Subject: Guide robots for our terminals

We buy for a group of public airports. We need a self-driving guide kiosk: a touch screen on wheels that shows passengers the way, carries adverts and leads people to their gate. The tender covers 200 a year.

Our pages are drawn for a 32-inch upright panel. Wheelchair users must reach the menus, so the picture starts no higher than 800 mm. To fit lifts and queue lanes, the robot may be 560 mm wide, 720 mm deep and 1,650 mm high, and must turn on the spot within a 900 mm circle. Keep it under 70 kg, so that a knock does little harm.

It should drive at 0.9 m/s, use our 1 in 12 ramps and stay put on them without power. From standstill it must cross sills of 8 mm. It has to stop within 0.5 m, downhill too, and must never drive down a stair. Staff must be able to wheel it away with a flat battery.

One charge lasts an 8-hour shift, half of it driving. The docks are already installed: 29.2 V, 8 A, with two contacts 93 and 119 mm above the floor.

Passengers press the screen with up to 30 N. Anyone may strike the emergency stop with 250 N, and that must not tip the robot. The halls are dry; IP20 is enough. Our technicians have hand tools only, and want to change the battery without taking the screen off.

Price weighs heavily in the award: please aim for 9,000 euros each, tooling included. The builder makes information kiosks. It has no welders, and its tooling budget won't stretch to large two-sided moulds.

**Design reasoning**

## What the floor and the public do to it

I aim for 55 kg. Adding up the pieces gives about 64 kg, so I size everything for 64 kg, or 628 N.

- **Ramp:** 1 in 12 is just under 5 degrees. The slope pulls with 628 N x sin 5° = 55 N. Accelerating at 0.5 m/s² adds 32 N.
- **Finger:** 30 N at the top of the picture, 1.41 m up, is 42 N m.
- **Stop button:** 250 N on a tall, light robot is the hardest push of all. It decides where the button goes.

## Turning inside 900 mm

| Layout | Turning circle | Verdict |
|---|---|---|
| Driven wheels 200 mm behind the middle, casters in front | 2 x 554 = 1,108 mm | too wide |
| Driven wheels in the middle, casters at four corners | 2 x 377 = 754 mm | chosen |

The base is 494 x 640 mm with 68 mm corners. Six wheels don't all touch an uneven floor, so the driven pair needs suspension. With the foot of a ramp under the axle, the caster contacts lie 216 mm ahead and 267 mm behind. The wheels must then drop 216 x 267 / 483 x tan 5° = 10.4 mm. I give them 12 mm each way.

## Grip for an 8 mm sill

A front caster has a radius of 32.5 mm. To push the front pair, which carries about 172 N, over 8 mm takes 0.87 x 172 = 150 N. The driven tyres must supply that.

Each wheel has two springs of 2.5 mm wire at 2.2 N/mm, squeezed 25 mm: 55 N each. With about 41 N of unsprung weight, a tyre carries 151 N. Both give 181 N of push at a friction of 0.6. Stiffer springs would take load off the casters, which keep the robot upright.

The tyre stands 48 mm outside the guides, so on a level floor it tilts its carrier with up to 7.2 N m. Over the 36.5 mm between bush centres that is about 200 N at each end. Plain bushes at 0.15 friction could hold back 60 N of the tyre's load. I use linear ball bushes on hardened 12 mm guides.

## Drive and brakes

| | Needed | Available |
|---|---|---|
| Torque a wheel, uphill | 87 N / 2 x 0.0825 m = 3.6 N m | 8 N m rated, 15 peak |
| Holding on the ramp | 55 N | 2 x 6 N m / 0.0825 m = 145 N |

I choose hub motors. A geared motor 120 mm long behind the carrier would reach within 23 mm of the middle, where the 190 mm wide battery starts just behind the axle. Hub motors also spare a gearbox and a belt.

The brakes are spring-applied and hold without power; one alone has the torque for the ramp, but lets the robot swing round that wheel. From 1 m/s, with 0.1 s of delay, they stop the robot in 0.32 m on the level and 0.45 m downhill. For a flat battery, each hub has a hand lever behind a rubber cap in the side panel.

## Seeing people and stairs

The lidar looks out of a slot 246 to 275 mm above the floor, where it meets legs and luggage. A lidar on top would look over both. The slot's back wall leaves about 234 degrees free. An upright depth camera watches the floor, and six ultrasonic pairs watch close by.

Four laser sensors back the camera up against stairs. The front two look 30 degrees down and meet the floor about 0.56 m ahead of the casters' contact, beyond the 0.45 m stop. The rear two meet it only 0.44 m behind the casters' contact, short of that stop, so the robot backs at no more than 0.5 m/s, which takes 0.14 m downhill. No echo counts as no floor.

## A wedge to carry the screen

On a sill the display sways; I estimate 445 N m at the neck, still to be tested. A slab with screw rows 50 mm apart would pull with 8.9 kN. A wedge 400 mm deep at the foot has its rows over posts 210 mm apart: 2.1 kN, shared by several M6 screws. A second screw stands beside each of these four posts.

The wedge also leans the face back 9 degrees. The picture's middle is only 1.06 m up, so this turns it toward a standing reader.

With no welders, I make the case from one strip of 3 mm aluminium, rolled at four corners. Its ends turn under as two feet, 270 mm apart, so no seam needs closing. The feet stand on a 6 mm neck plate over eight posts. On a 10 mm sill at full speed I estimate 255 MPa in a 4 mm plate, against a yield of 276; this one sees 255 x (4 / 6)² = 113 MPa, for 0.7 kg more. The upper deck under these posts is still 4 mm; its stress has to be worked out before release, and if it comes near yield, that deck must be 6 mm too. A 15 mm sill at that speed would take the surfaces of the caster beam and brackets past yield, so sills over 10 mm stay off the robot's map.

The panel stands 2.6 mm behind the touch sensor. A 30 N press should bend the glass about 0.5 mm.

## Where to put the stop button

Flat on the back, a level 250 N blow 1.27 m up makes 317 N m, and the robot tips forward at about 123 N m. I put the button on a level shelf, so that it is pressed straight down. It lies 113 mm behind the axle, well inside the rear casters.

## Pieces, at 200 a year

The price aim and the tooling limit decide the covers: thermoformed sheet needs a one-sided tool and a router. This asks for open shapes with draft, 3 degrees on waist cover and base top. Moulds are kept for small pieces.

| Pieces | Material | Process |
|---|---|---|
| Bottom plate, caster beam | S235, 4 and 3 mm | laser, beam bent, powder coat |
| Caster brackets | S355, 3 mm | laser, bent |
| Decks, neck plate | 6061-T6, 4 and 6 mm | laser |
| Display case, front frame, brackets | 5052-H32, 1.5 to 3 mm | laser, rolled or bent |
| Shells, base top, waist and rear covers | ABS, 3 mm | thermoformed, routed |
| Side panels | ABS, 3 mm | routed, bent hot |
| Saddles, grip pockets, button console | ABS | injection moulded |
| Camera surround, grilles, dock block | PA12 | powder printed |
| Wheel carriers, axle caps | 6061-T6 | milled |
| Posts; guides | 6061-T6; hardened shaft | turned |

Most threads in thin sheet are clinch nuts. Bought: hub motors, casters, battery, panel, touch glass, sensors, computers and controls.

## Power and leads

I reckon with 92 W for electronics and sound, 21 W for brakes and relays, and 7 W for driving half the time. These 120 W take 960 Wh in 8 hours. A 25.6 V, 45 Ah pack holds 1,152 Wh.

The stop button's two contacts act on separate drive relays, so either isolates the motors. Leads rise through grommets behind the lidar. Each wheel lead has a free loop for the suspension. The display's leads end in a connector in the neck plate, so that the display lifts off.

## Building and servicing

1. Fit casters, drive modules and power board to the bottom plate.
2. Close it with the lidar deck, slide the battery in, and fit the lower covers.
3. Add upper deck, computer and depth camera, then waist cover with neck plate.
4. Lower the finished display onto two pins, and screw its feet down through the open back.
5. Plug in, close the rear cover, test the stop circuit.

For a battery change, the rear shell comes off by four screws with a hex key, and its leads are disconnected. Then come the battery's plug and two thumb screws, and the pack slides out on its pan.

## Check against the brief

| Target | Verdict |
|---|---|
| 560 x 720 x 1,650 mm | 501 x 650 x 1,502 over screw heads and socket as drawn; to be checked with the wider stance and contact edge |
| 900 mm circle | met: 754 mm, and 2 x 429 = 858 mm even at the full 560 x 720 mm with the same corners |
| 70 kg | 64 kg estimated; to be weighed |
| 32-inch picture from 800 mm or lower | met: 721 mm |
| 0.9 m/s | 1.0 m/s on a clear floor; not shown among people, which takes a safety-rated scanner; speed there to be measured |
| Ramp, driving and holding | met by calculation: 87 N to drive and 55 N to hold, against 126 N of grip at the ramp's foot, where the springs are slackest |
| 8 mm sill | 150 of 181 N; to be tested on real floors |
| Stop in 0.5 m | 0.45 m downhill by calculation; to be tested |
| Stairs | to be tested |
| Flat battery | missed until the mechanism of the hand lever on each hub is designed; then to be tested |
| 8 hours | 83% of a new pack by calculation, so one that has faded below that must be replaced; to be tested |
| Docks | met: contacts at 93 and 119 mm; eight cells x 3.65 V = 29.2 V, and 8 A through a 10 A fuse |
| 30 N on the screen | 42 N m; casters lift at about 67; to be tested |
| 250 N on the stop | missed: pressed straight down, it can't tip the robot, but a level blow does; glancing blows and shelf strength to be tested |
| IP20 | to be tested with the finger probe |
| Battery, display in place | possible by layout; slack in the rear shell's leads to be tested |
| 9,000 euros | not costed: parts, labour and tooling must be added up before we bid; thermoformed covers, hub motors and a case without welds serve it |

Weak spots, which all hold up the release:

- **Tipping:** sideways it goes over at about 110 N m, which is 73 N at the top edge or 12% of its weight. That is little for a public hall. Outriggers would help, but cost width. Before release it must bear a push of a fifth of its weight, as is usual for floor-standing equipment, and it misses that: at 1.5 m it takes wheels 0.2 x 1,500 = 300 mm from the middle, more than 560 mm can hold. So omni wheels 250 mm out each way must replace the casters, and the top must come down to 1.1 m, which takes 220 mm, with the waist's units and the speakers moved into the wedge. The base round these wheels and the fuller wedge have still to be laid out.
- **Stop button:** its head can still be struck level, which tips the robot. Before release it must sit no higher than 0.5 m, where 250 N makes 125 N m against 628 x 0.25 = 157 N m on the wider stance. ISO 13850 recommends at least 0.6 m, where the blow makes 150 N m: too close to 157 on an estimated weight without ballast, so the lower place must be justified in the risk assessment. Its place on the lower robot has still to be found.
- **Bumper:** there is none, so contact safety rests on the sensors. It needs a soft contact edge round both ends that opens the stop circuit; the speed this allows among people has to be measured. At most 35 mm are free for the edge at each end, and even from 0.2 m/s the robot runs on for 29 mm on the level and 34 mm downhill. From 0.9 m/s it is 0.27 m and 0.38 m, so a safety-rated scanner must replace the plain lidar and slow the robot before it touches anyone. From the slot it can't see behind, so the robot may back only at the speed that the edge allows. The edge's shape must also leave the ultrasonic pairs, the laser sensors' view and the dock contacts free.
- **Hand levers:** no stock hub has this lever, so I order the hubs with one made to drawing. Its cam, detent and switch, and the pull rod in the axle, have still to be designed.

The model has none of these changes yet. After them the weight and the push for the sill must be worked out again, and pushes, level blows and bumps tried on a prototype.

design.py (build123d, millimetres) builds the pieces and their assembly, and ends with product, the parts list, where each made piece names the folder of its shop programs. Its other words: bodies: what moves as one, the first standing still; joins: how the copies of a body hold; joints: a tree, each at 0 in the pose drawn; stops: copies that meet at the end of a range; rolls: how it runs on the floor; springs: their two ends; cables: drawn only; order: each copy with the way it comes from, and how far; show: about six seconds of the product at work; along: threaded on before the wire is fixed; yearly: how many are made in a year; spec: the ratings, loads, sizes and flows of such a product; drives: what moves each axis. Part 1 of 4:

FILE: design.py
import functools
import math

from build123d import *


# Airport guide robot: a touch display on a differential-drive base. It drives toward -y;
# the origin lies on the floor under the middle of the drive axle.

# ---------------------------------------------------------------- skin
WIDTH, CORNER_R = 494, 68
DEPTH = 640
WALL, SEAM, BOND, DRAFT = 3, 0.5, 0.1, 3
SKIRT_Z, BAND_Z, HOOD_Z, SLOT_Z, WAIST_Z, NECK_Z, HEIGHT = 35, 210, 225, 246, 275, 451, 1502
PEDESTAL_Z = 273
SEAM_Y = DEPTH / 2 - CORNER_R
TUCK_Z, TUCK_R, TUCK_ANGLE = 57, 30, 42
FACET_Z, FACET_ANGLE = 64, 30
RECESS_W, RECESS_Z, RECESS_R, RECESS_SLOPE, RECESS_DEPTH = 292, 160, 30, 22, 28
DISH_Z, DISH_R, DISH_DEPTH, DISH_ANGLE = 110, 45, 14, 13
SONAR_XS, SONAR_Z, SONAR_W, SONAR_H, SONAR_PITCH = (-157, 0, 157), 185, 54, 33, 21
SONAR_HOLE, SONAR_FLANGE, SONAR_DEPTH = (48, 27), 1.2, 18
REAR_SONARS = [(-152, 115), (0, SONAR_Z), (152, 115)]
BACKER_T, BACKER_Z = 2, 200
NICHE_R, SLOT_WALL_X, SLOT_WALL_Y = 54, 200, -128
HOOD_OPENING, HOOD_OPENING_Y = (170, 450), 55
WAIST_EDGE_R = 10
WAIST_OPENING = (350, 390, 20)
EYE_W, EYE_H, EYE_R, EYE_RIM, EYE_V = 82, 165, 14, 7, 80
EYE_DISH, EYE_WINDOW, EYE_DEPTH, WINDOW_T = (44, 140), (17, 107), 7, 2
EYE_PORT_D, EYE_PORT_VS = 9, (10, 44)
GRIP_SIZE, GRIP_V = (160, 70), 104
GRIP_DEPTH, GRIP_FLANGE, GRIP_LIP, GRIP_T, GRIP_DRAFT = 50, 12, 10, 2.5, 2
WAIST_VENT, WAIST_VENTS = (60, 5), [(u, v) for u in (-70, 0, 70) for v in (30, 45)]
FAN_VENTS = [(u, v) for u in (-145, -80, 80, 145) for v in range(45, 121, 15)]
TAB_T, TAB_W, TAB_H, TAB_REACH, TAB_BACK, TAB_KNEE, TAB_SLANT, TAB_SCREW_H = 2, 24, 36, 22, 9, 13, 30, 26
TAB_HOLE, TAB_WASHER = 8, (5.3, 15, 2)  # a tab can be set 1.5 each way under its DIN 7349 washer
SINK_D = 9  # countersink for ISO 10642 M4
SLEEVE_D, SLEEVE_HOLE, SLEEVE_SPIGOT = 14, 10.5, (7.8, 3)
MOULD_WALL, MOULD_DRAFT, ROOT_R = 2.5, 0.6, 0.8
DOCK_Z, DOCK_SIZE, DOCK_FACE, DOCK_BACK = 117, (124, 84), 3, 8
CONTACT_VS, CONTACT_SIZE, CONTACT_T, CONTACT_SUNK, CONTACT_PITCH = (-24, 2), (100, 12), 12, 7, 70
CONTACT_EDGE, CONTACT_THREAD, LUG_WINDOW = 1.5, 7.5, (24, 10)
BEACON_V, BEACON_D = 27, 12
PANEL_HOLE, PANEL_SEAL = 22.3, (1.5, 1.25)  # IEC 60947-5-1 hole for 22 mm controls; their seal, free and squeezed
SOCKET_X, SOCKET_Z = 135, 152

# ---------------------------------------------------------------- chassis
PLATE_T, PLATE_Z, DECK_Z, UPPER_Z = 4, 40, 206, 285
PLATE_TOP, DECK_TOP, UPPER_TOP = PLATE_Z + PLATE_T, DECK_Z + PLATE_T, UPPER_Z + PLATE_T
PLATE_W, PLATE_FRONT, PLATE_REAR = 472, 33 - DEPTH / 2, DEPTH / 2 - 11
PLATE_WINDOW, DECK_WINDOW = (110, 150), (200, 240)
POST_D, PILLAR_D, PILOT_D, PILOT_H = 16, 8, 9, 3.5
CLEAR = {3: 3.4, 4: 4.5, 5: 5.5, 6: 6.6}
PITCH = {3: 0.5, 4: 0.7, 5: 0.8, 6: 1}
LEAD_IN, THREAD_DEPTH = 0.5, 2.5  # blind threads are so many diameters deep
EDGE_BREAK = 0.3  # on the cut edges of bottom plate, neck plate and display case that a hand meets
CLINCH = {3: (4.2, 6.3, 1.5), 4: (5.4, 7.9, 2), 5: (6.4, 8.7, 2), 6: (8.7, 11, 4)}  # hole, body, height
STANDOFF_D, STANDOFF_H = 4.2, 12
BOARD_T, BOARD_R, POWER_HOLE, BOARD_HOLE = 1.6, 3, 4.3, 3.2


def pair(x, *rest):
    return [(-x, *rest), (x, *rest)]


def four(x, y):
    return pair(x, -y) + pair(x, y)


def shifted(points, x, y):
    return [(a + x, b + y) for a, b in points]


# drive wheels and their suspension: the foot of a 5 degree ramp takes 10.4 of the droop, a 15 mm step 8.3
RING_D, RING_BORE, RING_T, DROOP, BUMP = 26, 13, 4, 12, 12
WHEEL_D, WHEEL_W, TRACK = 165, 46, 418
AXLE_Z = WHEEL_D / 2
AXLE_D, AXLE_FLATS, AXLE_BORE, AXLE_SHOULDER, AXLE_END = 16, 14, 9, 30, 68  # from the middle of the tyre
CARRIER_W, CARRIER_L, CARRIER_H, CARRIER_Z = 36, 136, 70, PLATE_TOP + RING_T + DROOP
CAP_L, CAP_T, CAP_R, CAP_GAP, CAP_SCREWS = 56, 12, 3, 0.5, four(9, 18)
CARRIER_R, CAP_SEAT, AXLE_SEAT = 8, CAP_L + 0.4, AXLE_D + 0.1
CAP_FLOOR, AXLE_FLOOR = AXLE_Z + AXLE_FLATS / 2 - CAP_GAP - CARRIER_Z, AXLE_Z - AXLE_FLATS / 2 - CARRIER_Z
GUIDE_D, GUIDE_Y, GUIDE_THREAD = 12, 50, 38
GUIDE_L, GUIDE_RELIEF, GUIDE_EDGE, PILOT_EDGE = DECK_Z - PLATE_TOP, (10.4, 3), 0.6, 0.4
PILOT_PLAY = 0.3  # the guides line up with their carrier before they are tightened
GUIDE_X = TRACK / 2 - AXLE_SHOULDER - CARRIER_W / 2
GUIDE_WASHER = (6.4, 17, 3)  # DIN 7349
BUSH_D, BUSH_L, BUSH_FLOOR, BUSH_PLAY = 21, 30, 3, 0.03  # LM12UU linear ball bush, bonded in an H7 seat
# 55 N a spring as fitted leaves 300 N on the tyres and 325 N on the casters: it climbs a 10 mm sill from rest, and 15 mm with a run.
# Fore and aft, all casters stay down up to 67 N m (48 N at the top of the screen, or 2.8 m/s2, of which the brakes take 2.3). Beyond that the
# springs slacken as it leans, so that it resists more with each degree. It tips at 123 N m, 13% of its weight at the top edge; sideways at 110 N m.
SPRING_WIRE, SPRING_D, SPRING_COILS, SPRING_FREE, SPRING_FITTED = 2.5, 32, 7, 81, 56
COLLAR_D, COLLAR_H, COLLAR_THREAD, COLLAR_BORE, COLLAR_EDGE = 35, 10, 18, 12.5, 0.8
COLLAR_SPIGOT = SPRING_FITTED - RING_T - BUMP
SPRING_Z = CARRIER_Z + CARRIER_H
COLLAR_Z = SPRING_Z + SPRING_FITTED
# Each hub's brake has a hand lever behind a rubber cap in the side panel. Lifted, it stays and frees the wheel without any power.
LEVER_T, LEVER_W, LEVER_R, LEVER_EYE, LEVER_FINGER, LEVER_REST, LEVER_LIFT = 3, 16, 110, 36, 58, 25, 20
RELEASE_HOLE = 60
RELEASE_AT = tuple((Pos(0, 0, AXLE_Z) * Rot(LEVER_REST + LEVER_LIFT / 2, 0, 0) * Pos(0, LEVER_R)).position)[1:]

# casters: the front pair on one beam, the rear pair on brackets, between which the battery comes out
CASTER_X, CASTER_D, CASTER_W = 170, 65, 50
FRONT_Y, REAR_Y = 82 - DEPTH / 2, DEPTH / 2 - 75  # as far into the corners as the skirt lets them swing
CASTER_H, CASTER_TRAIL, CASTER_SWING, CASTER_HOLES = 92, 22, 61, four(23, 23)
BEAM_T, BEAM_L, BEAM_W, BEAM_LIP, BEAM_FOOT, BEAM_RETURN = 3, 412, 84, 22, 64, 25
BEAM_LEG_X, BEAM_LEG_W, BEAM_POST_X = 50, 52, 100
BEAM_SCREWS = pair(BEAM_LEG_X, -26) + pair(BEAM_LEG_X, 55)
BEAM_TOP = CASTER_H + BEAM_T
BRACKET_W, BRACKET_LEG, BRACKET_FOOT, BRACKET_TAIL, BRACKET_R = 66, 65, 91, 57, 2 * BEAM_T
BRACKET_SCREWS, BRACKET_POSTS = pair(18, -81), [(0, -46), (0, 46)]
UNIT_HOLES = four(71, 22)
WING_X = 126  # the bottom plate reaches so far behind the rear casters

GUIDES = four(GUIDE_X, GUIDE_Y)
CASTERS = pair(CASTER_X, FRONT_Y) + pair(CASTER_X, REAR_Y)
DECK_POSTS = pair(190, -144)
BEAM_POSTS = pair(BEAM_POST_X, FRONT_Y) + [p for x, y in CASTERS[2:] for p in shifted(BRACKET_POSTS, x, y)]
BEAM_FEET = shifted(BEAM_SCREWS, 0, FRONT_Y) + [p for x, y in CASTERS[2:] for p in shifted(BRACKET_SCREWS, x, y)]
SLOT_POSTS = pair(125, -145) + pair(200, 30) + pair(125, 215)
PILLARS = pair(207, -144)
HOOD_SPACERS = pair(160, -85) + pair(160, 235)
WAIST_POSTS = pair(122, -120) + pair(122, 170)
# the upper deck is whole along both sides, where its posts stand: size and places of its windows
UPPER_WINDOWS = [((200, 160), [(0, -115)]), ((100, 90), pair(95, 25)), ((420, 60), [(0, 268)])]

# tabs of the lower shells: x, y of the screw, and the turn that faces the tab to its wall
SIDE_TAB_Y, FRONT_TAB_X, REAR_TAB_X, TAB_INSET = 144, 80, 110, WALL + TAB_REACH
SIDE_TABS = [(x, y, -math.copysign(90, x)) for x, y in four(WIDTH / 2 - TAB_INSET, SIDE_TAB_Y)]
REAR_TABS = pair(REAR_TAB_X, DEPTH / 2 - TAB_INSET, 0)
FRONT_TABS = pair(FRONT_TAB_X, TAB_INSET - DEPTH / 2, 180)
LIP_TABS = [(x, RECESS_DEPTH + TAB_INSET - DEPTH / 2, 180) for x in (-98, 0, 98)]
LOW_TABS, HIGH_TABS = LIP_TABS + REAR_TABS + SIDE_TABS, FRONT_TABS + REAR_TABS + SIDE_TABS
FLUSH_ZS = (PLATE_TOP + TAB_SCREW_H, DECK_Z - TAB_SCREW_H)

# ---------------------------------------------------------------- electrics of base and waist
BATTERY, BATTERY_Y, BATTERY_PLAY = (190, 260, 148), 138, 1.5
BATTERY_PLUG, PLUG_NOSE, BATTERY_SOCKET = (30, 18, 20), (20, 10, 12), (68, 95)  # the socket lies in the rear face: across, high
MAT_SIZE, MAT_X, MAT_T = (20, 240), 83, 4
PAD_SIZE, PAD_T, PAD_X, PAD_Z = (28, 8), 2, 38, 59  # squeezed to the battery's play
PAN_T, PAN_W, PAN_LIP, PAN_LIP_W, PAN_TONGUE, PAN_SCREWS = 2, BATTERY[0], 22, 106, (38, 166), pair(76, 153)
STRAP_T, STRAP_W, STRAP_YS, STRAP_FOOT, STRAP_SCREW_X = 2, 30, (30, 170), 119, 110
STRAP_X, LIP_Y = BATTERY[0] / 2 + BATTERY_PLAY + STRAP_T, BATTERY[1] / 2 + BATTERY_PLAY
STRAP_SCREWS = [p for y in STRAP_YS for p in pair(STRAP_SCREW_X, y)]
BATTERY_Z = PLATE_TOP + PAN_T + MAT_T
MOUNT, MOUNT_H, MOUNT_LOOP = 20, 7, 8
MOTOR_TIES, DECK_LEAD_X, DECK_MOUNT_YS = pair(115, -60), 128, (15, 170)
DRIVER = (150, 97, 31)
POWER_BOARD, POWER_Y, SPACER_H = (200, 124), -66, 10
POWER_HOLES = four(94, 56) + pair(94, 14) + [(12, 56), (60, -56), (-56, -14)]
POWER_PLUGS = {"battery": (-73, -52), "drive": (43, -52), "dock": (-76, 44), "socket": (-58, 44), "switch": (-28, 54), "stop": (-6, 53),
               "link": (34, 57), "sensors": (84, 38), "computer": (84, 27), "display": (84, 0.5), "left brake": (89, -30),
               "right brake": (89, -40), "release": (-88, -4)}
SENSOR_BOARD, SENSOR_AT, SENSOR_HOLES = (110, 90), (168, -205), four(50, 40)
SENSOR_PLUGS = {"left sonar": (-37.5, -39), "left drop": (-22.5, -39), "middle sonar": (-7.5, -39), "light": (7.5, -39),
                "right drop": (22.5, -39), "right sonar": (37.5, -39), "driver": (-38, 28), "computer": (-18, 28), "link": (8, 28),
                "supply": (36, 28), "battery": (-36, 39), "rear sonar": (-21, 39), "rear left drop": (-5, 39), "rear right drop": (9, 39),
                "beacon": (23, 39)}
# Stairs are found by the depth camera, which sees the floor from 0.58 m ahead of the casters. With 0.1 s of delay, a stop from 1 m/s takes
# 0.32 m on the level and 0.45 m down a 5 degree ramp. Four drop sensors back the camera up: two look out of the lidar slot, 0.57 m ahead in
# the casters' tracks, and two through the rear shell, 0.44 m behind, so that
# it backs at no more than 0.5 m/s, which takes 0.14 m downhill. Each reports a floor only for an echo within 80 of the floor's level,
# so that no echo, a covered lens and a broken lead all stop the robot; the rear pair is passed over in the last 0.4 m to the dock.
DROP_SIZE, DROP_PITCH, DROP_LENS, DROP_DIP = (31, 20, 11), 25.4, 3, 30
FRONT_DROPS, REAR_DROPS = pair(CASTER_X, 63 - DEPTH / 2), pair(142, DEPTH / 2 - 34)
DROP_PORT_D, DROP_PORT_Z, DROP_TIE_Y = 16, 199, 120
HOLDER_T, HOLDER_W, HOLDER_TONGUE, HOLDER_SEAT, HOLDER_FOOT, HOLDER_SCREWS, HOLDER_WINDOW = 2, 34, 27, 22, 18, pair(10, 12), (38, 34)
LIDAR_Y, LIDAR_D = 65 - DEPTH / 2, 72
LIDAR_Z, LIDAR_BASE, LIDAR_H, LIDAR_HOLES = 233, 77, 39, four(29, 29)
RISER_T, RISER_W, RISER_L, RISER_FOOT, RISER_HOLES = 2, 92, 76, 64, four(56, 22)
GROMMET_HOLE, GROMMET_BORE = 50, 42
DECK_GROMMETS, UPPER_GROMMET = [(72, -180), (0, -20)], (0, 5)
BOX_Y, BOX_T, BOX_W, BOX_L, BOX_H, BOX_FOOT, BOX_HOLES = 140, 1.5, 170, 130, 56, 103, four(95, 45)
FAN, FAN_T, FAN_HOLES = 80, 25, four(35.75, 35.75)  # 80 mm fan, holes on a 71.5 square
COMPUTER, COMPUTER_HOLES = (146, 102), four(68, 46)
COMPUTER_PORTS = {"camera": -55, "lidar": -33, "sensors": -11, "display": 11, "supply": 33, "fan": 55}
CAMERA_SIZE, CAMERA_W, CAMERA_PITCH = (25, 106, 25), 12, 45
STAND_T, STAND_W, STAND_H, STAND_FOOT, STAND_SCREW = 2, 44, 104, 32, (12, 22)

# ---------------------------------------------------------------- display
# On the face, u runs across, v up the slope from the foot and w inward from the glass.
LEAN = 9
FOOT_DEPTH = 400  # the back leans like the face
NECK_T = 6  # it ties the heads of the posts, which take the sway of the display on a sill; the decks' 4 mm sheet would come close to yield
NECK_SIZE, NECK_R = (468, 420), 30
FOOT_Z = NECK_Z + NECK_T
CASE_T, CASE_TOP_R, CASE_FOOT_R, CASE_GAP = 3, 64, 70, 270
FOOT_X = 162  # close to the case's round corners
FOOT_POSTS = pair(FOOT_X, -70) + pair(FOOT_X, 140)  # the case is screwed through the neck plate into these posts of the upper deck
FOOT_NUTS = pair(FOOT_X, -105) + pair(FOOT_X, 175)  # a second screw beside each post shares its pull on the case
FOOT_SCREWS = FOOT_POSTS + FOOT_NUTS  # on heavy washers
FOOT_PINS, PIN_D, PIN_L, PIN_HOLE = pair(152, 35), 6, 14, 6.3
SADDLE_X, SADDLE_W, SADDLE_L, SADDLE_H, SADDLE_RIBS = 225, 31, 372, 18, 75
SADDLE_BOSS_D, SADDLE_PILOT, SADDLE_BOSS = 8, 2.8, 8
SADDLE_SCREWS = [(215, k * SADDLE_RIBS) for k in (-2, 0, 2)]
NECK_SCREWS = [p for x, y in SADDLE_SCREWS for p in pair(x, y)]
SIDE_SCREW_VS, SIDE_SCREW_W = [100 + 290 * k for k in range(4)], 20
SIDE_VENT, SIDE_VENT_Z, SIDE_VENT_PITCH, SIDE_VENT_ROWS = (110, 3), 593, (122, 7), 16
GLASS_T, GLASS_GAP, TAPE_T = 3, 1, 1
TOUCH_T = 0.4  # the touch sensor is laminated to the back of the glass
GLASS_BEVEL = 0.8  # round the openings for speakers and camera
GLASS_INSET, EDGING_W = 1.5, 2  # the glass ends 2.5 short of the case, in a rubber edging
GLASS_W = WIDTH - 2 * CASE_T - 2 * GLASS_GAP
GLASS_FOOT, GLASS_TOP = 4.5, 1054
SCREEN, SCREEN_V = (393, 698), 616
SPEAKER_SLOT, SPEAKER_U, SPEAKER_V = (122, 38), 117, 196
BEZEL, BEZEL_R, BEZEL_RIM, BEZEL_V, LENS_D = (78, 44), 10, 6, 1020, 16

# inside the display
FRAME_T, FRAME_W, FLANGE_W, FLANGE_VS = 2, GLASS_T + TAPE_T, 34, (76, 994)
# the panel stands 2.6 behind the touch sensor, which a push of 30 N brings 0.5 nearer
LCD, LCD_W, LCD_DEPTH = (425, 730), FRAME_W + 2, 30
LCD_BACK, LCD_GASKET_T = LCD_W + LCD_DEPTH, 3  # the gasket is squeezed to 2
LCD_GASKET, LCD_GASKET_OPENING = [(SCREEN[0] + 2 * rim, SCREEN[1] + 2 * rim, rim) for rim in (8, 2)]
TOUCH_BOARD, TOUCH_BOARD_V, TOUCH_BOARD_H = (80, 26), 278, 3
LCD_FIX_VS, LCD_STUD_U, LCD_STUD_VS = (-240, 0, 240), 227, (-290, -60, 290)
ANGLE_T, ANGLE_L, ANGLE_LEGS = 1.5, 620, (22, 26)
VESA_V, VESA_HOLES = 416, four(100, 100)  # VESA 200 x 200, M6
TRAY_T, TRAY_W, TRAY_L, TRAY_V, TRAY_LIP = 2, 310, 250, 425, 14
PLAYER, PLAYER_V, PLAYER_HOLES = (150, 96), 482, four(70, 43)
MODULE, MODULE_U, MODULE_V, MODULE_HOLES = (80, 56), 92, 362, four(35, 23)
SPEAKER_BOX, SPEAKER_PITCH = (130, 56, 36), 146
WEBCAM, WEBCAM_W, WEBCAM_HOLES = 38, 24, four(14, 14)
MIC_PITCH, MIC_HOLE, MIC_STRIP, GASKET_T = 35, 3, (200, 16), 2
MIC_XS = [MIC_PITCH * (k - 2.5) for k in range(6)]
RAIL_FACE, COVER_SCREW_U, COVER_SCREW_VS = 28, 227, [145 + 260 * k for k in range(4)]
COVER_SCREWS = [(s * COVER_SCREW_U, v) for s in (-1, 1) for v in COVER_SCREW_VS]
BOSS, BOSS_V, BOSS_H, BOSS_R = (410, 900), 530, 10, 50
REAR_VENT, REAR_VENT_PITCH, REAR_VENT_GRID, REAR_VENT_VS = (80, 4), (95, 10), (3, 6), (170, 915)
# the buttons stand on a level shelf at the back, and are pressed straight down, inside the casters
BUTTON_U, BUTTON_V, BUTTON_OUT = 28, 800, 32
CONSOLE, CONSOLE_R, CONSOLE_EDGE, CONSOLE_DRAFT, CONSOLE_SCREWS, CONSOLE_BOSS_D = (160, 110), 8, 4, 1, four(70, 42), 7
SHELF_V, SHELF_W, SHELF_L, SHELF_H, SHELF_R, SHELF_FOOT = 20, 116, 62, 52, 6, -48
BAR_L, BAR_W, BAR_H, BAR_STUD_V, BAR_WINDOW = 476, 110, 22, 40, (80, 60)
CASE_MOUNT_ZS, LCD_MOUNT_VS, LCD_LEAD_U = (720, 1100), (700, 900), 40
ANTENNAS, ANTENNA = [(u, v) for u in (-165, 165) for v in (330, 600)], (20, 100)
PLUG_SIZE, PLUG_Y, PLUG_XS = (64, 20), 5, (-22.5, -7.5, 7.5, 22.5)
HAND_HOLES = [((216, 160), 110), ((216, 165), -105)]  # over the computer, and toward the depth camera

SIN, COS = math.sin(math.radians(LEAN)), math.cos(math.radians(LEAN))
FACE = Pos(0, -FOOT_DEPTH / 2, FOOT_Z) * Rot(90 - LEAN, 0, 0)
HALF_TURN, FLIP = Rot(0, 0, 180), Rot(180, 0, 0)
BACK = HALF_TURN * FACE
WAIST_FRONT = Pos(0, -DEPTH / 2, WAIST_Z) * Rot(90 - DRAFT, 0, 0)
WAIST_REAR = HALF_TURN * WAIST_FRONT
WAIST_SIDES = [Rot(0, 0, a) * Pos(0, -WIDTH / 2, WAIST_Z) * Rot(90 - DRAFT, 0, 0) for a in (-90, 90)]
SHELL_FRONT = Pos(0, -DEPTH / 2, 0) * Rot(90, 0, 0)
SHELL_REAR = HALF_TURN * SHELL_FRONT
STAND_Y = (WAIST_FRONT * Pos(0, (UPPER_TOP - WAIST_Z + (CAMERA_W + CAMERA_SIZE[2]) * math.sin(math.radians(DRAFT))) / math.cos(math.radians(DRAFT)), -CAMERA_W - CAMERA_SIZE[2])).position.Y
STAND_SCREWS = pair(STAND_SCREW[0], STAND_Y + STAND_SCREW[1])
POWER = Pos(0, POWER_Y) * HALF_TURN
HOLDERS = [Pos(x, y, UPPER_TOP) for x, y in FRONT_DROPS] + [Pos(x, y, DECK_TOP) * HALF_TURN for x, y in REAR_DROPS]
DROP_SEAT = Rot(DROP_DIP, 0, 0) * Pos(0, -HOLDER_SEAT, HOLDER_T)
ON = (Align.CENTER, Align.CENTER, Align.MIN)
UNDER = (Align.CENTER, Align.CENTER, Align.MAX)


def on_face(u, v, w):
    return FACE * Pos(u, v, -w)


def on_back(u, v, w):
    return BACK * Pos(u, v, -w)


# ================================================================ shared sketches and features
def holes(points, d):
    with BuildSketch() as sketch:
        with Locations(*[p[:2] for p in points]):
            Circle(d / 2)
    return sketch.sketch


def placed(frames, points):
    """Where the points of these frames lie in plan."""
    return [tuple((frame * Pos(*p)).position)[:2] for frame in frames for p in points]


def folded(line, t, inside=None):
    """The section of a sheet that is bent along a line of corners; it lies to the left, inside radius t unless given."""
    inside = inside or t
    line = [Vector(p) for p in line]
    ways = [(b - a).normalized() for a, b in zip(line, line[1:])]
    normals = [Vector(-w.Y, w.X) for w in ways]
    sides = zip([normals[0]] + normals, normals + [normals[-1]])
    other = [p + (a + b) * (t / (1 + a.dot(b))) for p, (a, b) in zip(line, sides)]
    with BuildSketch() as sketch:
        Polygon(*line, *other[::-1], align=None)
        for k in range(1, len(line) - 1):
            left = ways[k - 1].cross(ways[k]).Z > 0
            for corner, r in ((line[k], inside + t if left else inside), (other[k], inside if left else inside + t)):
                fillet(sketch.vertices().sort_by_distance(corner)[0], r)
    return sketch.sketch


def hat(width, height, foot, t):
    """A hat section that stands on its brims; width and height outside."""
    x, z = width / 2 - t, height - t
    return folded([(-foot, 0), (-x, 0), (-x, z), (x, z), (x, 0), (foot, 0)], t)


def plan(inset):
    with BuildSketch() as sketch:
        RectangleRounded(WIDTH - 2 * inset, DEPTH - 2 * inset, CORNER_R - inset)
    return sketch.sketch


def face_outline(inset):
    rim = CASE_T + GLASS_GAP + inset
    with BuildSketch() as sketch:
        with Locations((0, (GLASS_FOOT + GLASS_TOP) / 2)):
            Rectangle(GLASS_W - 2 * inset, GLASS_TOP - GLASS_FOOT - 2 * inset)
        fillet(sketch.vertices().group_by(Axis.Y)[-1], CASE_TOP_R - rim)
        fillet(sketch.vertices().group_by(Axis.Y)[0], CASE_FOOT_R - rim)
    return sketch.sketch


def tapped(d, depth=None):
    """A blind tapped hole down from z = 0, with its lead-in and the deeper tap drill."""
    depth = depth or THREAD_DEPTH * d
    core, deep = (d - PITCH[d]) / 2, depth + 3 * PITCH[d]
    with BuildPart() as hole:
        with BuildSketch(Plane.XZ):
            Polygon((0, 0), (0, -deep), (core, -deep), (core, -depth), (d / 2, -depth), (d / 2, -LEAD_IN), (d / 2 + LEAD_IN, 0), align=None)
        revolve(axis=Axis.Z)
    return hole.part


def pilot_hole(deep=SADDLE_BOSS):
    """A drafted hole up from z = 0, in which a 3.5 mm screw forms its thread."""
    draft = deep / 2 * math.tan(math.radians(MOULD_DRAFT))
    with BuildPart() as hole:
        Cone(SADDLE_PILOT / 2 + draft, SADDLE_PILOT / 2 - draft, deep, align=ON)
    return hole.part


# ================================================================ covers of the base
@functools.cache
def hull(inset):
    """The lower base with its tucked-in skirt, inset from the outside."""
    with BuildPart() as body:
        extrude(Plane.XY.offset(TUCK_Z - TUCK_R + inset) * plan(inset), amount=SLOT_Z - TUCK_Z + TUCK_R - inset)
        fillet(body.faces().sort_by(Axis.Z)[0].edges(), TUCK_R - inset)
    return body.part


@functools.cache
def nose(inset):
    """The hull with the recess, the ramp facet and the two dishes of its front."""
    front = -DEPTH / 2 + inset
    spread = inset * math.tan(math.atan2(RECESS_DEPTH, RECESS_SLOPE) / 2)
    with BuildPart() as body:
        extrude(plan(inset), amount=SLOT_Z)
        for depth, narrower in ((0, 0), (RECESS_DEPTH, RECESS_SLOPE)):
            with BuildSketch(Plane.XZ.offset(-front - depth)):
                grow = spread - narrower
                RectangleRounded(RECESS_W + 2 * grow, 2 * (RECESS_Z + grow), RECESS_R + grow)
        loft(ruled=True, mode=Mode.SUBTRACT)
        for depth, blend in ((0, 12 - inset), (RECESS_DEPTH, 6 + inset)):
            fillet(body.edges().filter_by(lambda e: abs(e.center().Y - front - depth) < 0.01 and 1 < e.center().Z < BAND_Z and abs(e.center().X) < RECESS_W / 2 + 5), blend)
        add(hull(inset), mode=Mode.INTERSECT)
        split(bisect_by=Plane(Pos(0, -DEPTH / 2, FACET_Z) * Rot(FACET_ANGLE - 90, 0, 0)).offset(inset))
        for side in (-1, 1):
            with Locations(Pos(side * (WIDTH / 2 - CORNER_R), -SEAM_Y, DISH_Z) * Rot(0, 0, side * DISH_ANGLE) * Pos(0, DISH_DEPTH - CORNER_R - DISH_R)):
                Sphere(DISH_R + inset, rotation=(0, 0, -90), mode=Mode.SUBTRACT)
        dishes = body.faces().filter_by(GeomType.SPHERE).filter_by(lambda f: f.center().Z > FACET_Z)
        fillet(dishes.edges().filter_by(lambda e: e.length > 1 and sum(e in face.edges() for face in body.faces()) == 2), 5 - inset)
    return body.part


def front_openings():
    with BuildSketch() as sketch:
        with Locations(*[(x, SONAR_Z) for x in SONAR_XS]):
            SlotOverall(*SONAR_HOLE)
    return sketch.sketch


def rear_openings():
    with BuildSketch() as sketch:
        with Locations((0, DOCK_Z)):
            RectangleRounded(*DOCK_SIZE, 8)
        with Locations(*REAR_SONARS):
            SlotOverall(*SONAR_HOLE)
        add(holes(pair(SOCKET_X, SOCKET_Z), PANEL_HOLE))
        add(holes([(x, DROP_PORT_Z) for x, _ in REAR_DROPS], DROP_PORT_D))
    return sketch.sketch


def make_front_shell():
    with BuildPart() as shell:
        add(nose(0))
        add(nose(WALL), mode=Mode.SUBTRACT)
        with Locations((0, -SEAM_Y - SEAM, SKIRT_Z)):
            Box(2 * WIDTH, DEPTH, BAND_Z - SKIRT_Z, align=(Align.CENTER, Align.MAX, Align.MIN), mode=Mode.INTERSECT)
        extrude(SHELL_FRONT * front_openings(), amount=-2 * WALL, mode=Mode.SUBTRACT)
    return shell.part


def make_rear_shell():
    with BuildPart() as shell:
        add(hull(0))
        add(hull(WALL), mode=Mode.SUBTRACT)
        with Locations((0, SEAM_Y + SEAM, SKIRT_Z)):
            Box(2 * WIDTH, DEPTH, HOOD_Z - SEAM - SKIRT_Z, align=(Align.CENTER, Align.MIN, Align.MIN), mode=Mode.INTERSECT)
        extrude(SHELL_REAR * rear_openings(), amount=-2 * WALL, mode=Mode.SUBTRACT)
        with Locations(*[SHELL_REAR * Pos(*p) for z in FLUSH_ZS for p in pair(REAR_TAB_X, z)]):
            CounterSinkHole(CLEAR[4] / 2, SINK_D / 2, 2 * WALL, counter_sink_angle=90)
    return shell.part


def make_side_panel():
    with BuildPart() as panel:
        with BuildSketch(Plane.XZ):
            with BuildLine():
                wall = Line((WIDTH / 2 - WALL, HOOD_Z - SEAM), (WIDTH / 2 - WALL, TUCK_Z))
                tuck = JernArc(wall @ 1, wall % 1, TUCK_R - WALL, -TUCK_ANGLE)
                PolarLine(tuck @ 1, WALL, direction=tuck % 1)
                offset(amount=WALL, side=Side.LEFT)
            make_face()
        extrude(amount=SEAM_Y, both=True)
        with Locations(*[Pos(WIDTH / 2, y, z) * Rot(0, 90, 0) for z in FLUSH_ZS for y in (-SIDE_TAB_Y, SIDE_TAB_Y)]):
            CounterSinkHole(CLEAR[4] / 2, SINK_D / 2, 2 * WALL, counter_sink_angle=90)
        extrude(Plane.YZ * holes([RELEASE_AT], RELEASE_HOLE), amount=WIDTH, mode=Mode.SUBTRACT)
    return panel.part


def front_strip(inset, t, height, end):
    """A strip that follows the front of the base round both corners, as far as y = end."""
    with BuildPart() as strip:
        with BuildSketch():
            add(plan(inset))
            add(plan(inset + t), mode=Mode.SUBTRACT)
            with Locations((0, end)):
                Rectangle(2 * WIDTH, DEPTH, align=(Align.CENTER, Align.MAX), mode=Mode.INTERSECT)
        extrude(amount=height)
    return strip.part


def make_light_band():
    return front_strip(0, WALL, HOOD_Z - SEAM - BAND_Z - BOND, -SEAM_Y - SEAM)


def make_band_backer():
    """A clear strip that laps the light band and the shell; the deck's edge stands behind it."""
    with BuildPart() as backer:
        add(front_strip(WALL, BACKER_T, HOOD_Z - SEAM - BACKER_Z, -SEAM_Y - SEAM))
        with BuildSketch(Plane.XZ):
            with Locations(*pair(FRONT_TAB_X, 0)):
                RectangleRounded(TAB_W + 8, 2 * (DECK_Z + 1 - BACKER_Z), 1.5)
        extrude(amount=DEPTH, mode=Mode.SUBTRACT)
    return backer.part


def make_led_strip():
    return front_strip(WALL + BACKER_T, 2, 10, -SEAM_Y - 5)


def pedestal_plan(inset):
    """The back wall of the lidar slot: a vee that leaves 234 degrees free, with a niche for the lidar."""
    with BuildSketch() as sketch:
        Polygon((0, LIDAR_Y), (SLOT_WALL_X, SLOT_WALL_Y), (WIDTH, SLOT_WALL_Y), (WIDTH, DEPTH), (-WIDTH, DEPTH), (-WIDTH, SLOT_WALL_Y), (-SLOT_WALL_X, SLOT_WALL_Y), align=None)
        add(plan(0), mode=Mode.INTERSECT)
        with Locations((0, LIDAR_Y)):
            Circle(NICHE_R, mode=Mode.SUBTRACT)
        fillet(sketch.vertices().filter_by(lambda v: v.Y < SLOT_WALL_Y + 1), 14)
        if inset:
            offset(amount=-inset)
    return sketch.sketch


@functools.cache
def hood(inset):
    with BuildPart() as tray:
        extrude(Plane.XY.offset(HOOD_Z) * plan(inset), amount=SLOT_Z - HOOD_Z - inset, taper=DRAFT)
        fillet(tray.faces().sort_by(Axis.Z)[-1].edges(), 6 - inset)
    with BuildPart() as body:
        extrude(Plane.XY.offset(HOOD_Z) * pedestal_plan(inset), amount=PEDESTAL_Z - HOOD_Z - inset, taper=DRAFT)
        fillet(body.faces().sort_by(Axis.Z)[-1].edges(), 6 - inset)
        add(tray.part)
    return body.part


def pedestal_openings():
    with BuildSketch() as sketch:
        with Locations((0, HOOD_OPENING_Y)):
            RectangleRounded(*HOOD_OPENING, 20)
        add(holes(SLOT_POSTS, POST_D + 4))
    return sketch.sketch


def slot_openings():
    return holes([(0, LIDAR_Y)], LIDAR_D + 4) + holes(PILLARS, PILLAR_D + 2)


def make_base_top():
    with BuildPart() as cover:
        add(hood(0))
        add(hood(WALL), mode=Mode.SUBTRACT)
        with BuildSketch(Plane.XY.offset(HOOD_Z)):
            add(pedestal_openings())
            add(slot_openings())
            add(holes(HOOD_SPACERS, CLEAR[4]))
            add(holes(FRONT_TABS, TAB_HOLE))
        extrude(amount=PEDESTAL_Z - HOOD_Z, mode=Mode.SUBTRACT)
    return cover.part


def make_shell_tab():
    """An angle between a plate and a shell; its slant clears the skirt."""
    toe = TAB_REACH - TAB_KNEE * math.tan(math.radians(TAB_SLANT))
    with BuildPart() as tab:
        extrude(Plane.YZ * folded([(-TAB_BACK, 0), (toe, 0), (TAB_REACH, TAB_KNEE), (TAB_REACH, TAB_H)], TAB_T), amount=TAB_W / 2, both=True)
        extrude(holes([(0, 0)], CLINCH[5][0]), amount=TAB_T, mode=Mode.SUBTRACT)
        extrude(Plane.XZ * holes([(0, TAB_SCREW_H)], CLINCH[4][0]), amount=-TAB_REACH, mode=Mode.SUBTRACT)
    return tab.part


SLEEVE_L = SLOT_Z - WALL - DECK_TOP


def make_cover_sleeve():
    with BuildPart() as sleeve:
        Cylinder(SLEEVE_D / 2, SLEEVE_L, align=ON)
        Cylinder(SLEEVE_SPIGOT[0] / 2, SLEEVE_SPIGOT[1], align=UNDER)
        chamfer(sleeve.faces().sort_by(Axis.Z)[0].edge(), PILOT_EDGE)
        Hole(CLEAR[5] / 2)
    return sleeve.part


def make_dock_block():
    """Its flange lies outside the shell, so that the dock presses it onto its seat."""
    slots, (wide, high) = [(0, v) for v in CONTACT_VS], DOCK_SIZE
    with BuildPart() as block:
        with BuildSketch():
            RectangleRounded(wide + 14, high + 14, 15)
        extrude(amount=DOCK_FACE)
        chamfer(block.faces().sort_by(Axis.Z)[-1].edges(), 1.5)
        with BuildSketch():
            RectangleRounded(wide - 0.3, high - 0.3, 8)
        extrude(amount=-WALL - 2)
        chamfer(block.faces().sort_by(Axis.Z)[0].edges(), LEAD_IN)
        with BuildSketch():
            RectangleRounded(wide - 6, high - 6, 5.5)
        extrude(amount=-DOCK_BACK, mode=Mode.SUBTRACT)
        with BuildSketch():
            with Locations(*slots):
                SlotOverall(CONTACT_SIZE[0] + 6, CONTACT_SIZE[1] + 6)
            with Locations((0, BEACON_V)):
                Circle(BEACON_D / 2 + 2.5)
        extrude(amount=-DOCK_BACK)
        with BuildSketch(Plane.XY.offset(DOCK_FACE)):
            with Locations(*slots):
                SlotOverall(CONTACT_SIZE[0] + 0.6, CONTACT_SIZE[1] + 0.6)
        extrude(amount=-CONTACT_SUNK, mode=Mode.SUBTRACT)
        with BuildSketch():
            with Locations(*slots):
                SlotOverall(*LUG_WINDOW)
        extrude(amount=-DOCK_BACK, mode=Mode.SUBTRACT)
        with Locations(*[(u, v, DOCK_FACE) for v in CONTACT_VS for u in (-CONTACT_PITCH / 2, CONTACT_PITCH / 2)]):
            Hole(CLEAR[4] / 2)
        with Locations((0, BEACON_V, DOCK_FACE)):
            Hole(BEACON_D / 2 + 0.15)
    return block.part


def make_dock_contact():
    with BuildPart() as contact:
        with BuildSketch():
            SlotOverall(*CONTACT_SIZE)
        extrude(amount=CONTACT_T)
        chamfer(contact.faces().sort_by(Axis.Z)[-1].edges(), CONTACT_EDGE)
        with Locations(*[Pos(*p) * FLIP for p in pair(CONTACT_PITCH / 2, 0) + [(0, 0)]]):
            add(tapped(4, CONTACT_THREAD), mode=Mode.SUBTRACT)
    return contact.part


# ================================================================ waist
@functools.cache
def waist_body(inset):
    with BuildPart() as body:
        extrude(Plane.XY.offset(WAIST_Z) * plan(inset), amount=NECK_Z - WAIST_Z - inset, taper=DRAFT)
        fillet(body.faces().sort_by(Axis.Z)[-1].edges(), WAIST_EDGE_R - inset)
    return body.part


def arch(grow, foot=0):
    """The outline of the depth camera's surround: round at the top, open toward the lidar slot."""
    with BuildSketch() as sketch:
        with Locations((0, foot)):
            Rectangle(EYE_W + 2 * grow, EYE_H + grow - foot, align=(Align.CENTER, Align.MIN))
        fillet(sketch.vertices().group_by(Axis.Y)[-1], EYE_R + grow)
    return sketch.sketch


def waist_vents(places):
    with BuildSketch() as sketch:
        with Locations(*places):
            SlotOverall(*WAIST_VENT)
    return sketch.sketch


def grip_opening():
    with BuildSketch() as sketch:
        with Locations((0, GRIP_V)):
            RectangleRounded(*GRIP_SIZE, 12)
    return sketch.sketch


def trim_plane(wall, v):
    """The openings of a wall are cut square to the wall opposite, on which the cover lies; they are true at height v."""
    return wall * Pos(0, v) * Rot(2 * DRAFT, 0, 0) * Pos(0, -v)


def make_waist_cover():
    with BuildPart() as cover:
        add(waist_body(0))
        add(waist_body(WALL), mode=Mode.SUBTRACT)
        with BuildSketch(Plane.XY.offset(NECK_Z)):
            RectangleRounded(*WAIST_OPENING)
            add(holes(NECK_SCREWS, CLEAR[4]))
        extrude(amount=-2 * WALL, mode=Mode.SUBTRACT)
        extrude(trim_plane(WAIST_FRONT, EYE_H) * arch(0, -5), amount=8 * WALL, both=True, mode=Mode.SUBTRACT)
        extrude(trim_plane(WAIST_REAR, GRIP_V) * waist_vents(FAN_VENTS), amount=4 * WALL, both=True, mode=Mode.SUBTRACT)
        for side in WAIST_SIDES:
            for openings in (waist_vents(WAIST_VENTS), grip_opening()):
                extrude(trim_plane(side, GRIP_V) * openings, amount=4 * WALL, both=True, mode=Mode.SUBTRACT)
    return cover.part


def make_camera_frame():
    with BuildPart() as frame:
        extrude(Plane.XY.offset(-WALL) * arch(-SEAM), amount=WALL)
        chamfer(frame.faces().sort_by(Axis.Z)[-1].edges().filter_by(lambda e: e.center().Y > 1), 1)
        extrude(arch(-EYE_RIM), amount=-WALL, mode=Mode.SUBTRACT)
        with BuildSketch(Plane.XY.offset(-WALL)):
            add(arch(7))
            with Locations((0, EYE_H + 1)):
                Rectangle(2 * EYE_W, 20, align=(Align.CENTER, Align.MIN), mode=Mode.SUBTRACT)
            with Locations((0, EYE_V)):
                SlotOverall(EYE_DISH[1] + 5, EYE_DISH[0] + 5, rotation=90, mode=Mode.SUBTRACT)
        extrude(amount=-2)
    return frame.part


def make_camera_surround():
    with BuildPart() as surround:
        extrude(Plane.XY.offset(-WALL) * arch(-EYE_RIM - 0.3), amount=WALL - SEAM)
        with BuildSketch(Plane.XY.offset(-WALL)):
            with Locations((0, EYE_V)):
                SlotOverall(EYE_DISH[1] + 4, EYE_DISH[0] + 4, rotation=90)
        extrude(amount=WALL - EYE_DEPTH - 3, taper=35)
        for depth, grow in ((SEAM, 0), (EYE_DEPTH, -15)):
            with BuildSketch(Plane.XY.offset(-depth)):
                with Locations((0, EYE_V)):
                    SlotOverall(EYE_DISH[1] + grow, EYE_DISH[0] + grow, rotation=90)
        loft(ruled=True, mode=Mode.SUBTRACT)
        with BuildSketch(Plane.XY.offset(-EYE_DEPTH)):
            with Locations((0, EYE_V)):
                SlotOverall(EYE_WINDOW[1] + 6, EYE_WINDOW[0] + 6, rotation=90)
        extrude(amount=2)
        for grow, depth in ((0.6, 2), (-3, 6)):
            with BuildSketch(Plane.XY.offset(2 - EYE_DEPTH)):
                with Locations((0, EYE_V)):
                    SlotOverall(EYE_WINDOW[1] + grow, EYE_WINDOW[0] + grow, rotation=90)
            extrude(amount=-depth, mode=Mode.SUBTRACT)
    return surround.part


def make_depth_window():
    with BuildPart() as window:
        with BuildSketch():
            SlotOverall(EYE_WINDOW[1], EYE_WINDOW[0], rotation=90)
            add(holes([(0, v) for v in EYE_PORT_VS], EYE_PORT_D + 2 * BOND), mode=Mode.SUBTRACT)
        extrude(amount=WINDOW_T)
    return window.part


def make_lens_port():
    """A clear disc in the dark window, for a lens that needs daylight."""
    with BuildPart() as port:
        Cylinder(EYE_PORT_D / 2, WINDOW_T, align=ON)
    return port.part


def grip_body(inset):
    """The hollow for the fingers, GRIP_LIP higher than the opening in the cover, grown by a wall less inset."""
    grow = GRIP_T - inset
    with BuildPart() as body:
        with BuildSketch(Plane.XY.offset(-WALL)):
            with Locations((0, GRIP_LIP / 2)):
                RectangleRounded(GRIP_SIZE[0] + 2 * grow, GRIP_SIZE[1] + GRIP_LIP + 2 * grow, 12 + grow)
        extrude(amount=WALL - GRIP_DEPTH - grow, taper=GRIP_DRAFT)
        fillet(body.faces().sort_by(Axis.Z)[0].edges(), 5 + grow)
    return body.part


def make_grip_pocket():
    """Bonded behind the cover, whose edge is the lip that the fingers hook behind."""
    with BuildPart() as pocket:
        add(grip_body(0))
        with BuildSketch(Plane.XY.offset(-WALL)):
            with Locations((0, GRIP_LIP / 2)):
                RectangleRounded(GRIP_SIZE[0] + 2 * GRIP_FLANGE, GRIP_SIZE[1] + GRIP_LIP + 2 * GRIP_FLANGE, 12 + GRIP_FLANGE)
        extrude(amount=-GRIP_T)
        fillet(pocket.faces().filter_by(Plane.XY).sort_by(Axis.Z)[1].inner_wires()[0].edges(), ROOT_R)
        add(grip_body(GRIP_T), mode=Mode.SUBTRACT)
    return pocket.part


def make_neck_plate():
    with BuildPart() as plate:
        with BuildSketch():
            RectangleRounded(*NECK_SIZE, NECK_R)
            with Locations((0, PLUG_Y)):
                Rectangle(PLUG_SIZE[0] + 0.4, PLUG_SIZE[1] + 0.4, mode=Mode.SUBTRACT)
            for size, y in HAND_HOLES:
                with Locations((0, y)):
                    RectangleRounded(*size, 15, mode=Mode.SUBTRACT)
            add(holes(WAIST_POSTS + FOOT_POSTS, CLEAR[6]), mode=Mode.SUBTRACT)
            add(holes(FOOT_NUTS, CLINCH[6][0]), mode=Mode.SUBTRACT)
            add(holes(FOOT_PINS, PIN_D), mode=Mode.SUBTRACT)
            add(holes(NECK_SCREWS, CLEAR[4]), mode=Mode.SUBTRACT)
        extrude(amount=NECK_T)
    return plate.part


def make_saddle():
    """A ribbed trough that fills the wedge under the round corner of the display case."""
    middle, t, rib = SADDLE_X - SADDLE_W / 2, MOULD_WALL, 1.6
    with BuildPart() as saddle:
        with BuildSketch() as outline:
            with Locations((middle, 0)):
                Rectangle(SADDLE_W, SADDLE_L)
            fillet(outline.vertices().group_by(Axis.X)[-1], 8)
        extrude(amount=SADDLE_H, taper=MOULD_DRAFT)
        with BuildPart(mode=Mode.SUBTRACT) as cells:
            with BuildSketch(Plane.XY.offset(2)) as floor:
                with Locations((middle - SADDLE_W / 2, 0)):
                    RectangleRounded(2 * (SADDLE_W - t), SADDLE_L - 2 * t, 8 - t)
                    with GridLocations(0, SADDLE_RIBS, 1, 5):
                        Rectangle(2 * SADDLE_W, rib + 0.3, mode=Mode.SUBTRACT)
                with Locations(*SADDLE_SCREWS):
                    Circle(SADDLE_BOSS_D / 2, mode=Mode.SUBTRACT)
                fillet(floor.vertices().filter_by(lambda v: v.X > middle and abs(v.Y) < SADDLE_L / 2 - 10), 0.9)
            extrude(amount=SADDLE_H, taper=-MOULD_DRAFT)
            fillet(cells.edges().group_by(Axis.Z)[0].filter_by(lambda e: e.center().X > middle - SADDLE_W), ROOT_R)
        with Locations(*SADDLE_SCREWS):
            add(pilot_hole(), mode=Mode.SUBTRACT)
            with Locations((0, 0, SADDLE_BOSS)):
                Cone(SADDLE_BOSS_D / 2 + 0.6, SADDLE_BOSS_D / 2 + 1, SADDLE_H, align=ON, mode=Mode.SUBTRACT)
        with Locations((WIDTH / 2 - CASE_FOOT_R, 0, CASE_FOOT_R)):
            Cylinder(CASE_FOOT_R + 0.3, 2 * SADDLE_L, rotation=(90, 0, 0), mode=Mode.SUBTRACT)
    return saddle.part

# ================================================================ chassis
def make_bottom_plate():
    swing = CASTER_SWING
    with BuildPart() as plate:
        with BuildSketch() as outline:
            with Locations((0, (PLATE_FRONT + PLATE_REAR) / 2)):
                Rectangle(PLATE_W, PLATE_REAR - PLATE_FRONT)
            with Locations(*pair(CASTER_X + swing, FRONT_Y - swing)):
                RectangleRounded(4 * swing, 4 * swing, swing, mode=Mode.SUBTRACT)
            with Locations(*pair(CASTER_X + swing, REAR_Y)):
                SlotOverall(4 * swing, 2 * swing, mode=Mode.SUBTRACT)
            with Locations(*pair(WING_X + swing, REAR_Y + swing)):
                Rectangle(2 * swing, 2 * swing, mode=Mode.SUBTRACT)
            with Locations(*pair(TRACK / 2 + WHEEL_W / 2, 0)):
                RectangleRounded(2 * WHEEL_W + 8, WHEEL_D + 11, 6, mode=Mode.SUBTRACT)
            fillet(outline.vertices().filter_by(lambda v: abs(v.X) > PLATE_W / 2 - 0.1 or v.Y < PLATE_FRONT + 0.1 or v.Y > REAR_Y + 1), 3)
            add(holes(GUIDES, PILOT_D), mode=Mode.SUBTRACT)
            add(holes(DECK_POSTS, CLEAR[6]), mode=Mode.SUBTRACT)
            add(holes(BEAM_FEET, CLEAR[5]), mode=Mode.SUBTRACT)
            add(holes(LOW_TABS, TAB_HOLE), mode=Mode.SUBTRACT)
            add(holes(shifted(PAN_SCREWS, 0, BATTERY_Y), 5), mode=Mode.SUBTRACT)
            add(holes(STRAP_SCREWS + placed([POWER], POWER_HOLES), 4), mode=Mode.SUBTRACT)
            with Locations((0, BATTERY_Y)):  # the battery's pan closes it
                RectangleRounded(*PLATE_WINDOW, 25, mode=Mode.SUBTRACT)
        extrude(amount=PLATE_T)
    return plate.part


def make_caster_beam():
    """Its front feet are turned inward, so that it stands close behind the shell."""
    height = BEAM_TOP - PLATE_TOP
    y, z = BEAM_W / 2 - BEAM_T, height - BEAM_T
    line = [(BEAM_RETURN - BEAM_W / 2, BEAM_T), (-y, BEAM_T), (-y, z), (y, z), (y, 0), (BEAM_FOOT, 0)]
    with BuildPart() as beam:
        extrude(Plane.YZ * folded(line, BEAM_T), amount=BEAM_L / 2, both=True)
        with BuildSketch(Plane.XZ) as side:
            with Locations((0, height - BEAM_LIP / 2)):
                Rectangle(BEAM_L, BEAM_LIP)
            with Locations(*pair(BEAM_LEG_X, height / 2)):
                Rectangle(BEAM_LEG_W, height)
            fillet(side.vertices().group_by(Axis.Y)[1], 4)
        extrude(amount=BEAM_FOOT, both=True, mode=Mode.INTERSECT)
        with BuildSketch(Plane.XY.offset(height)):
            add(holes([p for x in (-CASTER_X, CASTER_X) for p in shifted(CASTER_HOLES, x, 0)] + pair(BEAM_POST_X, 0), CLEAR[6]))
            add(holes(UNIT_HOLES, CLINCH[4][0]))
        extrude(amount=-BEAM_T, mode=Mode.SUBTRACT)
        extrude(holes(BEAM_SCREWS, CLINCH[5][0]), amount=BEAM_T, mode=Mode.SUBTRACT)
    return beam.part


def make_caster_bracket():
    """It stands on the bottom plate and hangs on two posts."""
    height = BEAM_TOP - PLATE_TOP
    y, z = BRACKET_LEG - BEAM_T, height - BEAM_T
    with BuildPart() as bracket:
        extrude(Plane.YZ * folded([(-BRACKET_FOOT, 0), (-y, 0), (-y, z), (BRACKET_TAIL, z)], BEAM_T, BRACKET_R), amount=BRACKET_W / 2, both=True)
        extrude(holes(CASTER_HOLES + BRACKET_POSTS, CLEAR[6]) + holes(BRACKET_SCREWS, CLINCH[5][0]), amount=height, mode=Mode.SUBTRACT)
    return bracket.part


def make_sensor_holder():
    """Its foot lies on a deck, and its tongue carries a drop sensor down through a window."""
    tip = tuple((Rot(DROP_DIP, 0, 0) * Pos(0, -HOLDER_TONGUE)).position)[1:]
    with BuildPart() as holder:
        extrude(Plane.YZ * folded([tip, (0, 0), (HOLDER_FOOT, 0)], HOLDER_T), amount=HOLDER_W / 2, both=True)
        extrude(holes(HOLDER_SCREWS, CLEAR[3]), amount=HOLDER_T, mode=Mode.SUBTRACT)
        extrude(DROP_SEAT * holes(pair(DROP_PITCH / 2, 0), 3), amount=-HOLDER_T, mode=Mode.SUBTRACT)
    return holder.part


def holder_openings(holders):
    with BuildSketch() as sketch:
        with Locations(*placed(holders, [(0, 1 - HOLDER_WINDOW[1] / 2)])):
            RectangleRounded(*HOLDER_WINDOW, 2)
        add(holes(placed(holders, HOLDER_SCREWS), CLINCH[3][0]))
    return sketch.sketch


def make_lidar_deck():
    with BuildPart() as deck:
        with BuildSketch():
            add(plan(WALL + BACKER_T + 1))
            with Locations(*pair(165, -215)):
                Circle(35, mode=Mode.SUBTRACT)
            with Locations((0, BATTERY_Y)):
                RectangleRounded(*DECK_WINDOW, 25, mode=Mode.SUBTRACT)
            with Locations((0, LIDAR_Y)):
                RectangleRounded(RISER_W + 6, LIDAR_BASE + 4, 3, mode=Mode.SUBTRACT)
            add(holes(GUIDES, PILOT_D), mode=Mode.SUBTRACT)
            add(holes(DECK_POSTS + BEAM_POSTS + SLOT_POSTS, CLEAR[6]), mode=Mode.SUBTRACT)
            add(holes(REAR_TABS + SIDE_TABS, TAB_HOLE), mode=Mode.SUBTRACT)
            add(holes(FRONT_TABS, SLEEVE_HOLE), mode=Mode.SUBTRACT)
            add(holes(PILLARS + HOOD_SPACERS, CLEAR[4]), mode=Mode.SUBTRACT)
            add(holes(shifted(RISER_HOLES, 0, LIDAR_Y), CLINCH[4][0]), mode=Mode.SUBTRACT)
            add(holes(shifted(SENSOR_HOLES, *SENSOR_AT), STANDOFF_D), mode=Mode.SUBTRACT)
            add(holes(DECK_GROMMETS, GROMMET_HOLE), mode=Mode.SUBTRACT)
            add(holder_openings(HOLDERS[2:]), mode=Mode.SUBTRACT)
        extrude(amount=PLATE_T)
    return deck.part


def make_upper_deck():
    with BuildPart() as deck:
        with BuildSketch():
            add(plan(WALL + 2))
            with Locations((0, -DEPTH / 2)):
                RectangleRounded(EYE_W + 24, 36, 6, mode=Mode.SUBTRACT)
            for size, places in UPPER_WINDOWS:
                with Locations(*places):
                    RectangleRounded(*size, 15, mode=Mode.SUBTRACT)
            add(holder_openings(HOLDERS[:2]), mode=Mode.SUBTRACT)
            add(holes(SLOT_POSTS + WAIST_POSTS + FOOT_POSTS, CLEAR[6]), mode=Mode.SUBTRACT)
            add(holes(PILLARS, CLEAR[4]), mode=Mode.SUBTRACT)
            add(holes(shifted(BOX_HOLES, 0, BOX_Y) + STAND_SCREWS, CLINCH[4][0]), mode=Mode.SUBTRACT)
            add(holes(shifted(COMPUTER_HOLES, 0, BOX_Y), STANDOFF_D), mode=Mode.SUBTRACT)
            add(holes([UPPER_GROMMET], GROMMET_HOLE), mode=Mode.SUBTRACT)
        extrude(amount=PLATE_T)
    return deck.part


def post(d, length, thread):
    with BuildPart() as part:
        Cylinder(d / 2, length, align=ON)
        chamfer(part.edges().filter_by(GeomType.CIRCLE), LEAD_IN)
        with Locations(Pos(0, 0, length), FLIP):
            add(tapped(thread), mode=Mode.SUBTRACT)
    return part.part


def make_deck_post():
    return post(POST_D, DECK_Z - PLATE_TOP, 6)


def make_beam_post():
    return post(POST_D, DECK_Z - BEAM_TOP, 6)


def make_slot_post():
    return post(POST_D, UPPER_Z - DECK_TOP, 6)


def make_slot_pillar():
    return post(PILLAR_D, UPPER_Z - DECK_TOP, 4)


def make_guide():
    r, pilot, start = GUIDE_D / 2, (PILOT_D - PILOT_PLAY) / 2, GUIDE_L - GUIDE_THREAD
    relief, relief_w = GUIDE_RELIEF[0] / 2, GUIDE_RELIEF[1]
    with BuildPart() as guide:
        with BuildSketch(Plane.XZ):
            Polygon((0, -PILOT_H), (pilot, -PILOT_H), (pilot, 0), (r, 0), (r, start - relief_w), (relief, start - relief_w), (relief, start), (r, start),
                    (r, GUIDE_L - GUIDE_EDGE), (r - GUIDE_EDGE, GUIDE_L), (pilot, GUIDE_L), (pilot, GUIDE_L + PILOT_H), (0, GUIDE_L + PILOT_H), align=None)
        revolve(axis=Axis.Z)
        chamfer([guide.faces().sort_by(Axis.Z)[k].edge() for k in (0, -1)], PILOT_EDGE)
        with Locations(Pos(0, 0, GUIDE_L + PILOT_H), Pos(0, 0, -PILOT_H) * FLIP):
            add(tapped(6), mode=Mode.SUBTRACT)
    return guide.part


def make_preload_collar():
    with BuildPart() as collar:
        Cylinder(COLLAR_D / 2, COLLAR_H, align=ON)
        Cylinder(RING_D / 2, COLLAR_SPIGOT, align=UNDER)
        chamfer([collar.faces().sort_by(Axis.Z)[k].edge() for k in (0, -1)], COLLAR_EDGE)
        Cylinder(GUIDE_D / 2, 3 * COLLAR_SPIGOT, mode=Mode.SUBTRACT)
        with Locations((0, 0, COLLAR_H - COLLAR_THREAD)):
            Cylinder(COLLAR_BORE / 2, COLLAR_SPIGOT, align=UNDER, mode=Mode.SUBTRACT)
    return collar.part


def tube(bore, outside, length):
    with BuildPart() as part:
        Cylinder(outside / 2, length, align=ON)
        Hole(bore / 2)
    return part.part


def make_spring():  # the coils are drawn as their envelope
    return tube(SPRING_D - 2 * SPRING_WIRE, SPRING_D, SPRING_FITTED)


def make_stop_ring():
    return tube(RING_BORE, RING_D, RING_T)


def make_wheel_carrier():
    with BuildPart() as carrier:
        with BuildSketch():
            RectangleRounded(CARRIER_W, CARRIER_L, CARRIER_R)
        extrude(amount=CARRIER_H)
        for width, floor in ((CAP_SEAT, CAP_FLOOR), (AXLE_SEAT, AXLE_FLOOR)):
            with Locations((0, 0, floor)):
                Box(CARRIER_W, width, CARRIER_H, align=ON, mode=Mode.SUBTRACT)
        with Locations((0, -GUIDE_Y, CARRIER_H), (0, GUIDE_Y, CARRIER_H)):
            CounterSinkHole(BUSH_D / 2, BUSH_D / 2 + LEAD_IN, CARRIER_H - BUSH_FLOOR, counter_sink_angle=90)
        with Locations(FLIP * Pos(0, -GUIDE_Y), FLIP * Pos(0, GUIDE_Y)):
            CounterSinkHole(RING_BORE / 2, RING_BORE / 2 + LEAD_IN, 2 * BUSH_FLOOR, counter_sink_angle=90)
        with Locations(*[(x, y, CAP_FLOOR) for x, y in CAP_SCREWS]):
            add(tapped(6), mode=Mode.SUBTRACT)
    return carrier.part


def make_axle_cap():
    with BuildPart() as cap:
        with BuildSketch():
            RectangleRounded(CARRIER_W, CAP_L, CAP_R)
        extrude(amount=CAP_T)
        chamfer(cap.faces().sort_by(Axis.Z)[0].edges(), LEAD_IN)
        with Locations(*[(x, y, CAP_T) for x, y in CAP_SCREWS]):
            Hole(CLEAR[6] / 2)
    return cap.part


def make_battery_strap():
    """A hoop that guides the battery on its way in, and keeps it down."""
    height = BATTERY_Z - PLATE_TOP + BATTERY[2] + BATTERY_PLAY + STRAP_T
    with BuildPart() as strap:
        extrude(Plane.XZ * hat(2 * STRAP_X, height, STRAP_FOOT, STRAP_T), amount=STRAP_W / 2, both=True)
        extrude(holes(pair(STRAP_SCREW_X, 0), CLEAR[4]), amount=STRAP_T, mode=Mode.SUBTRACT)
    return strap.part
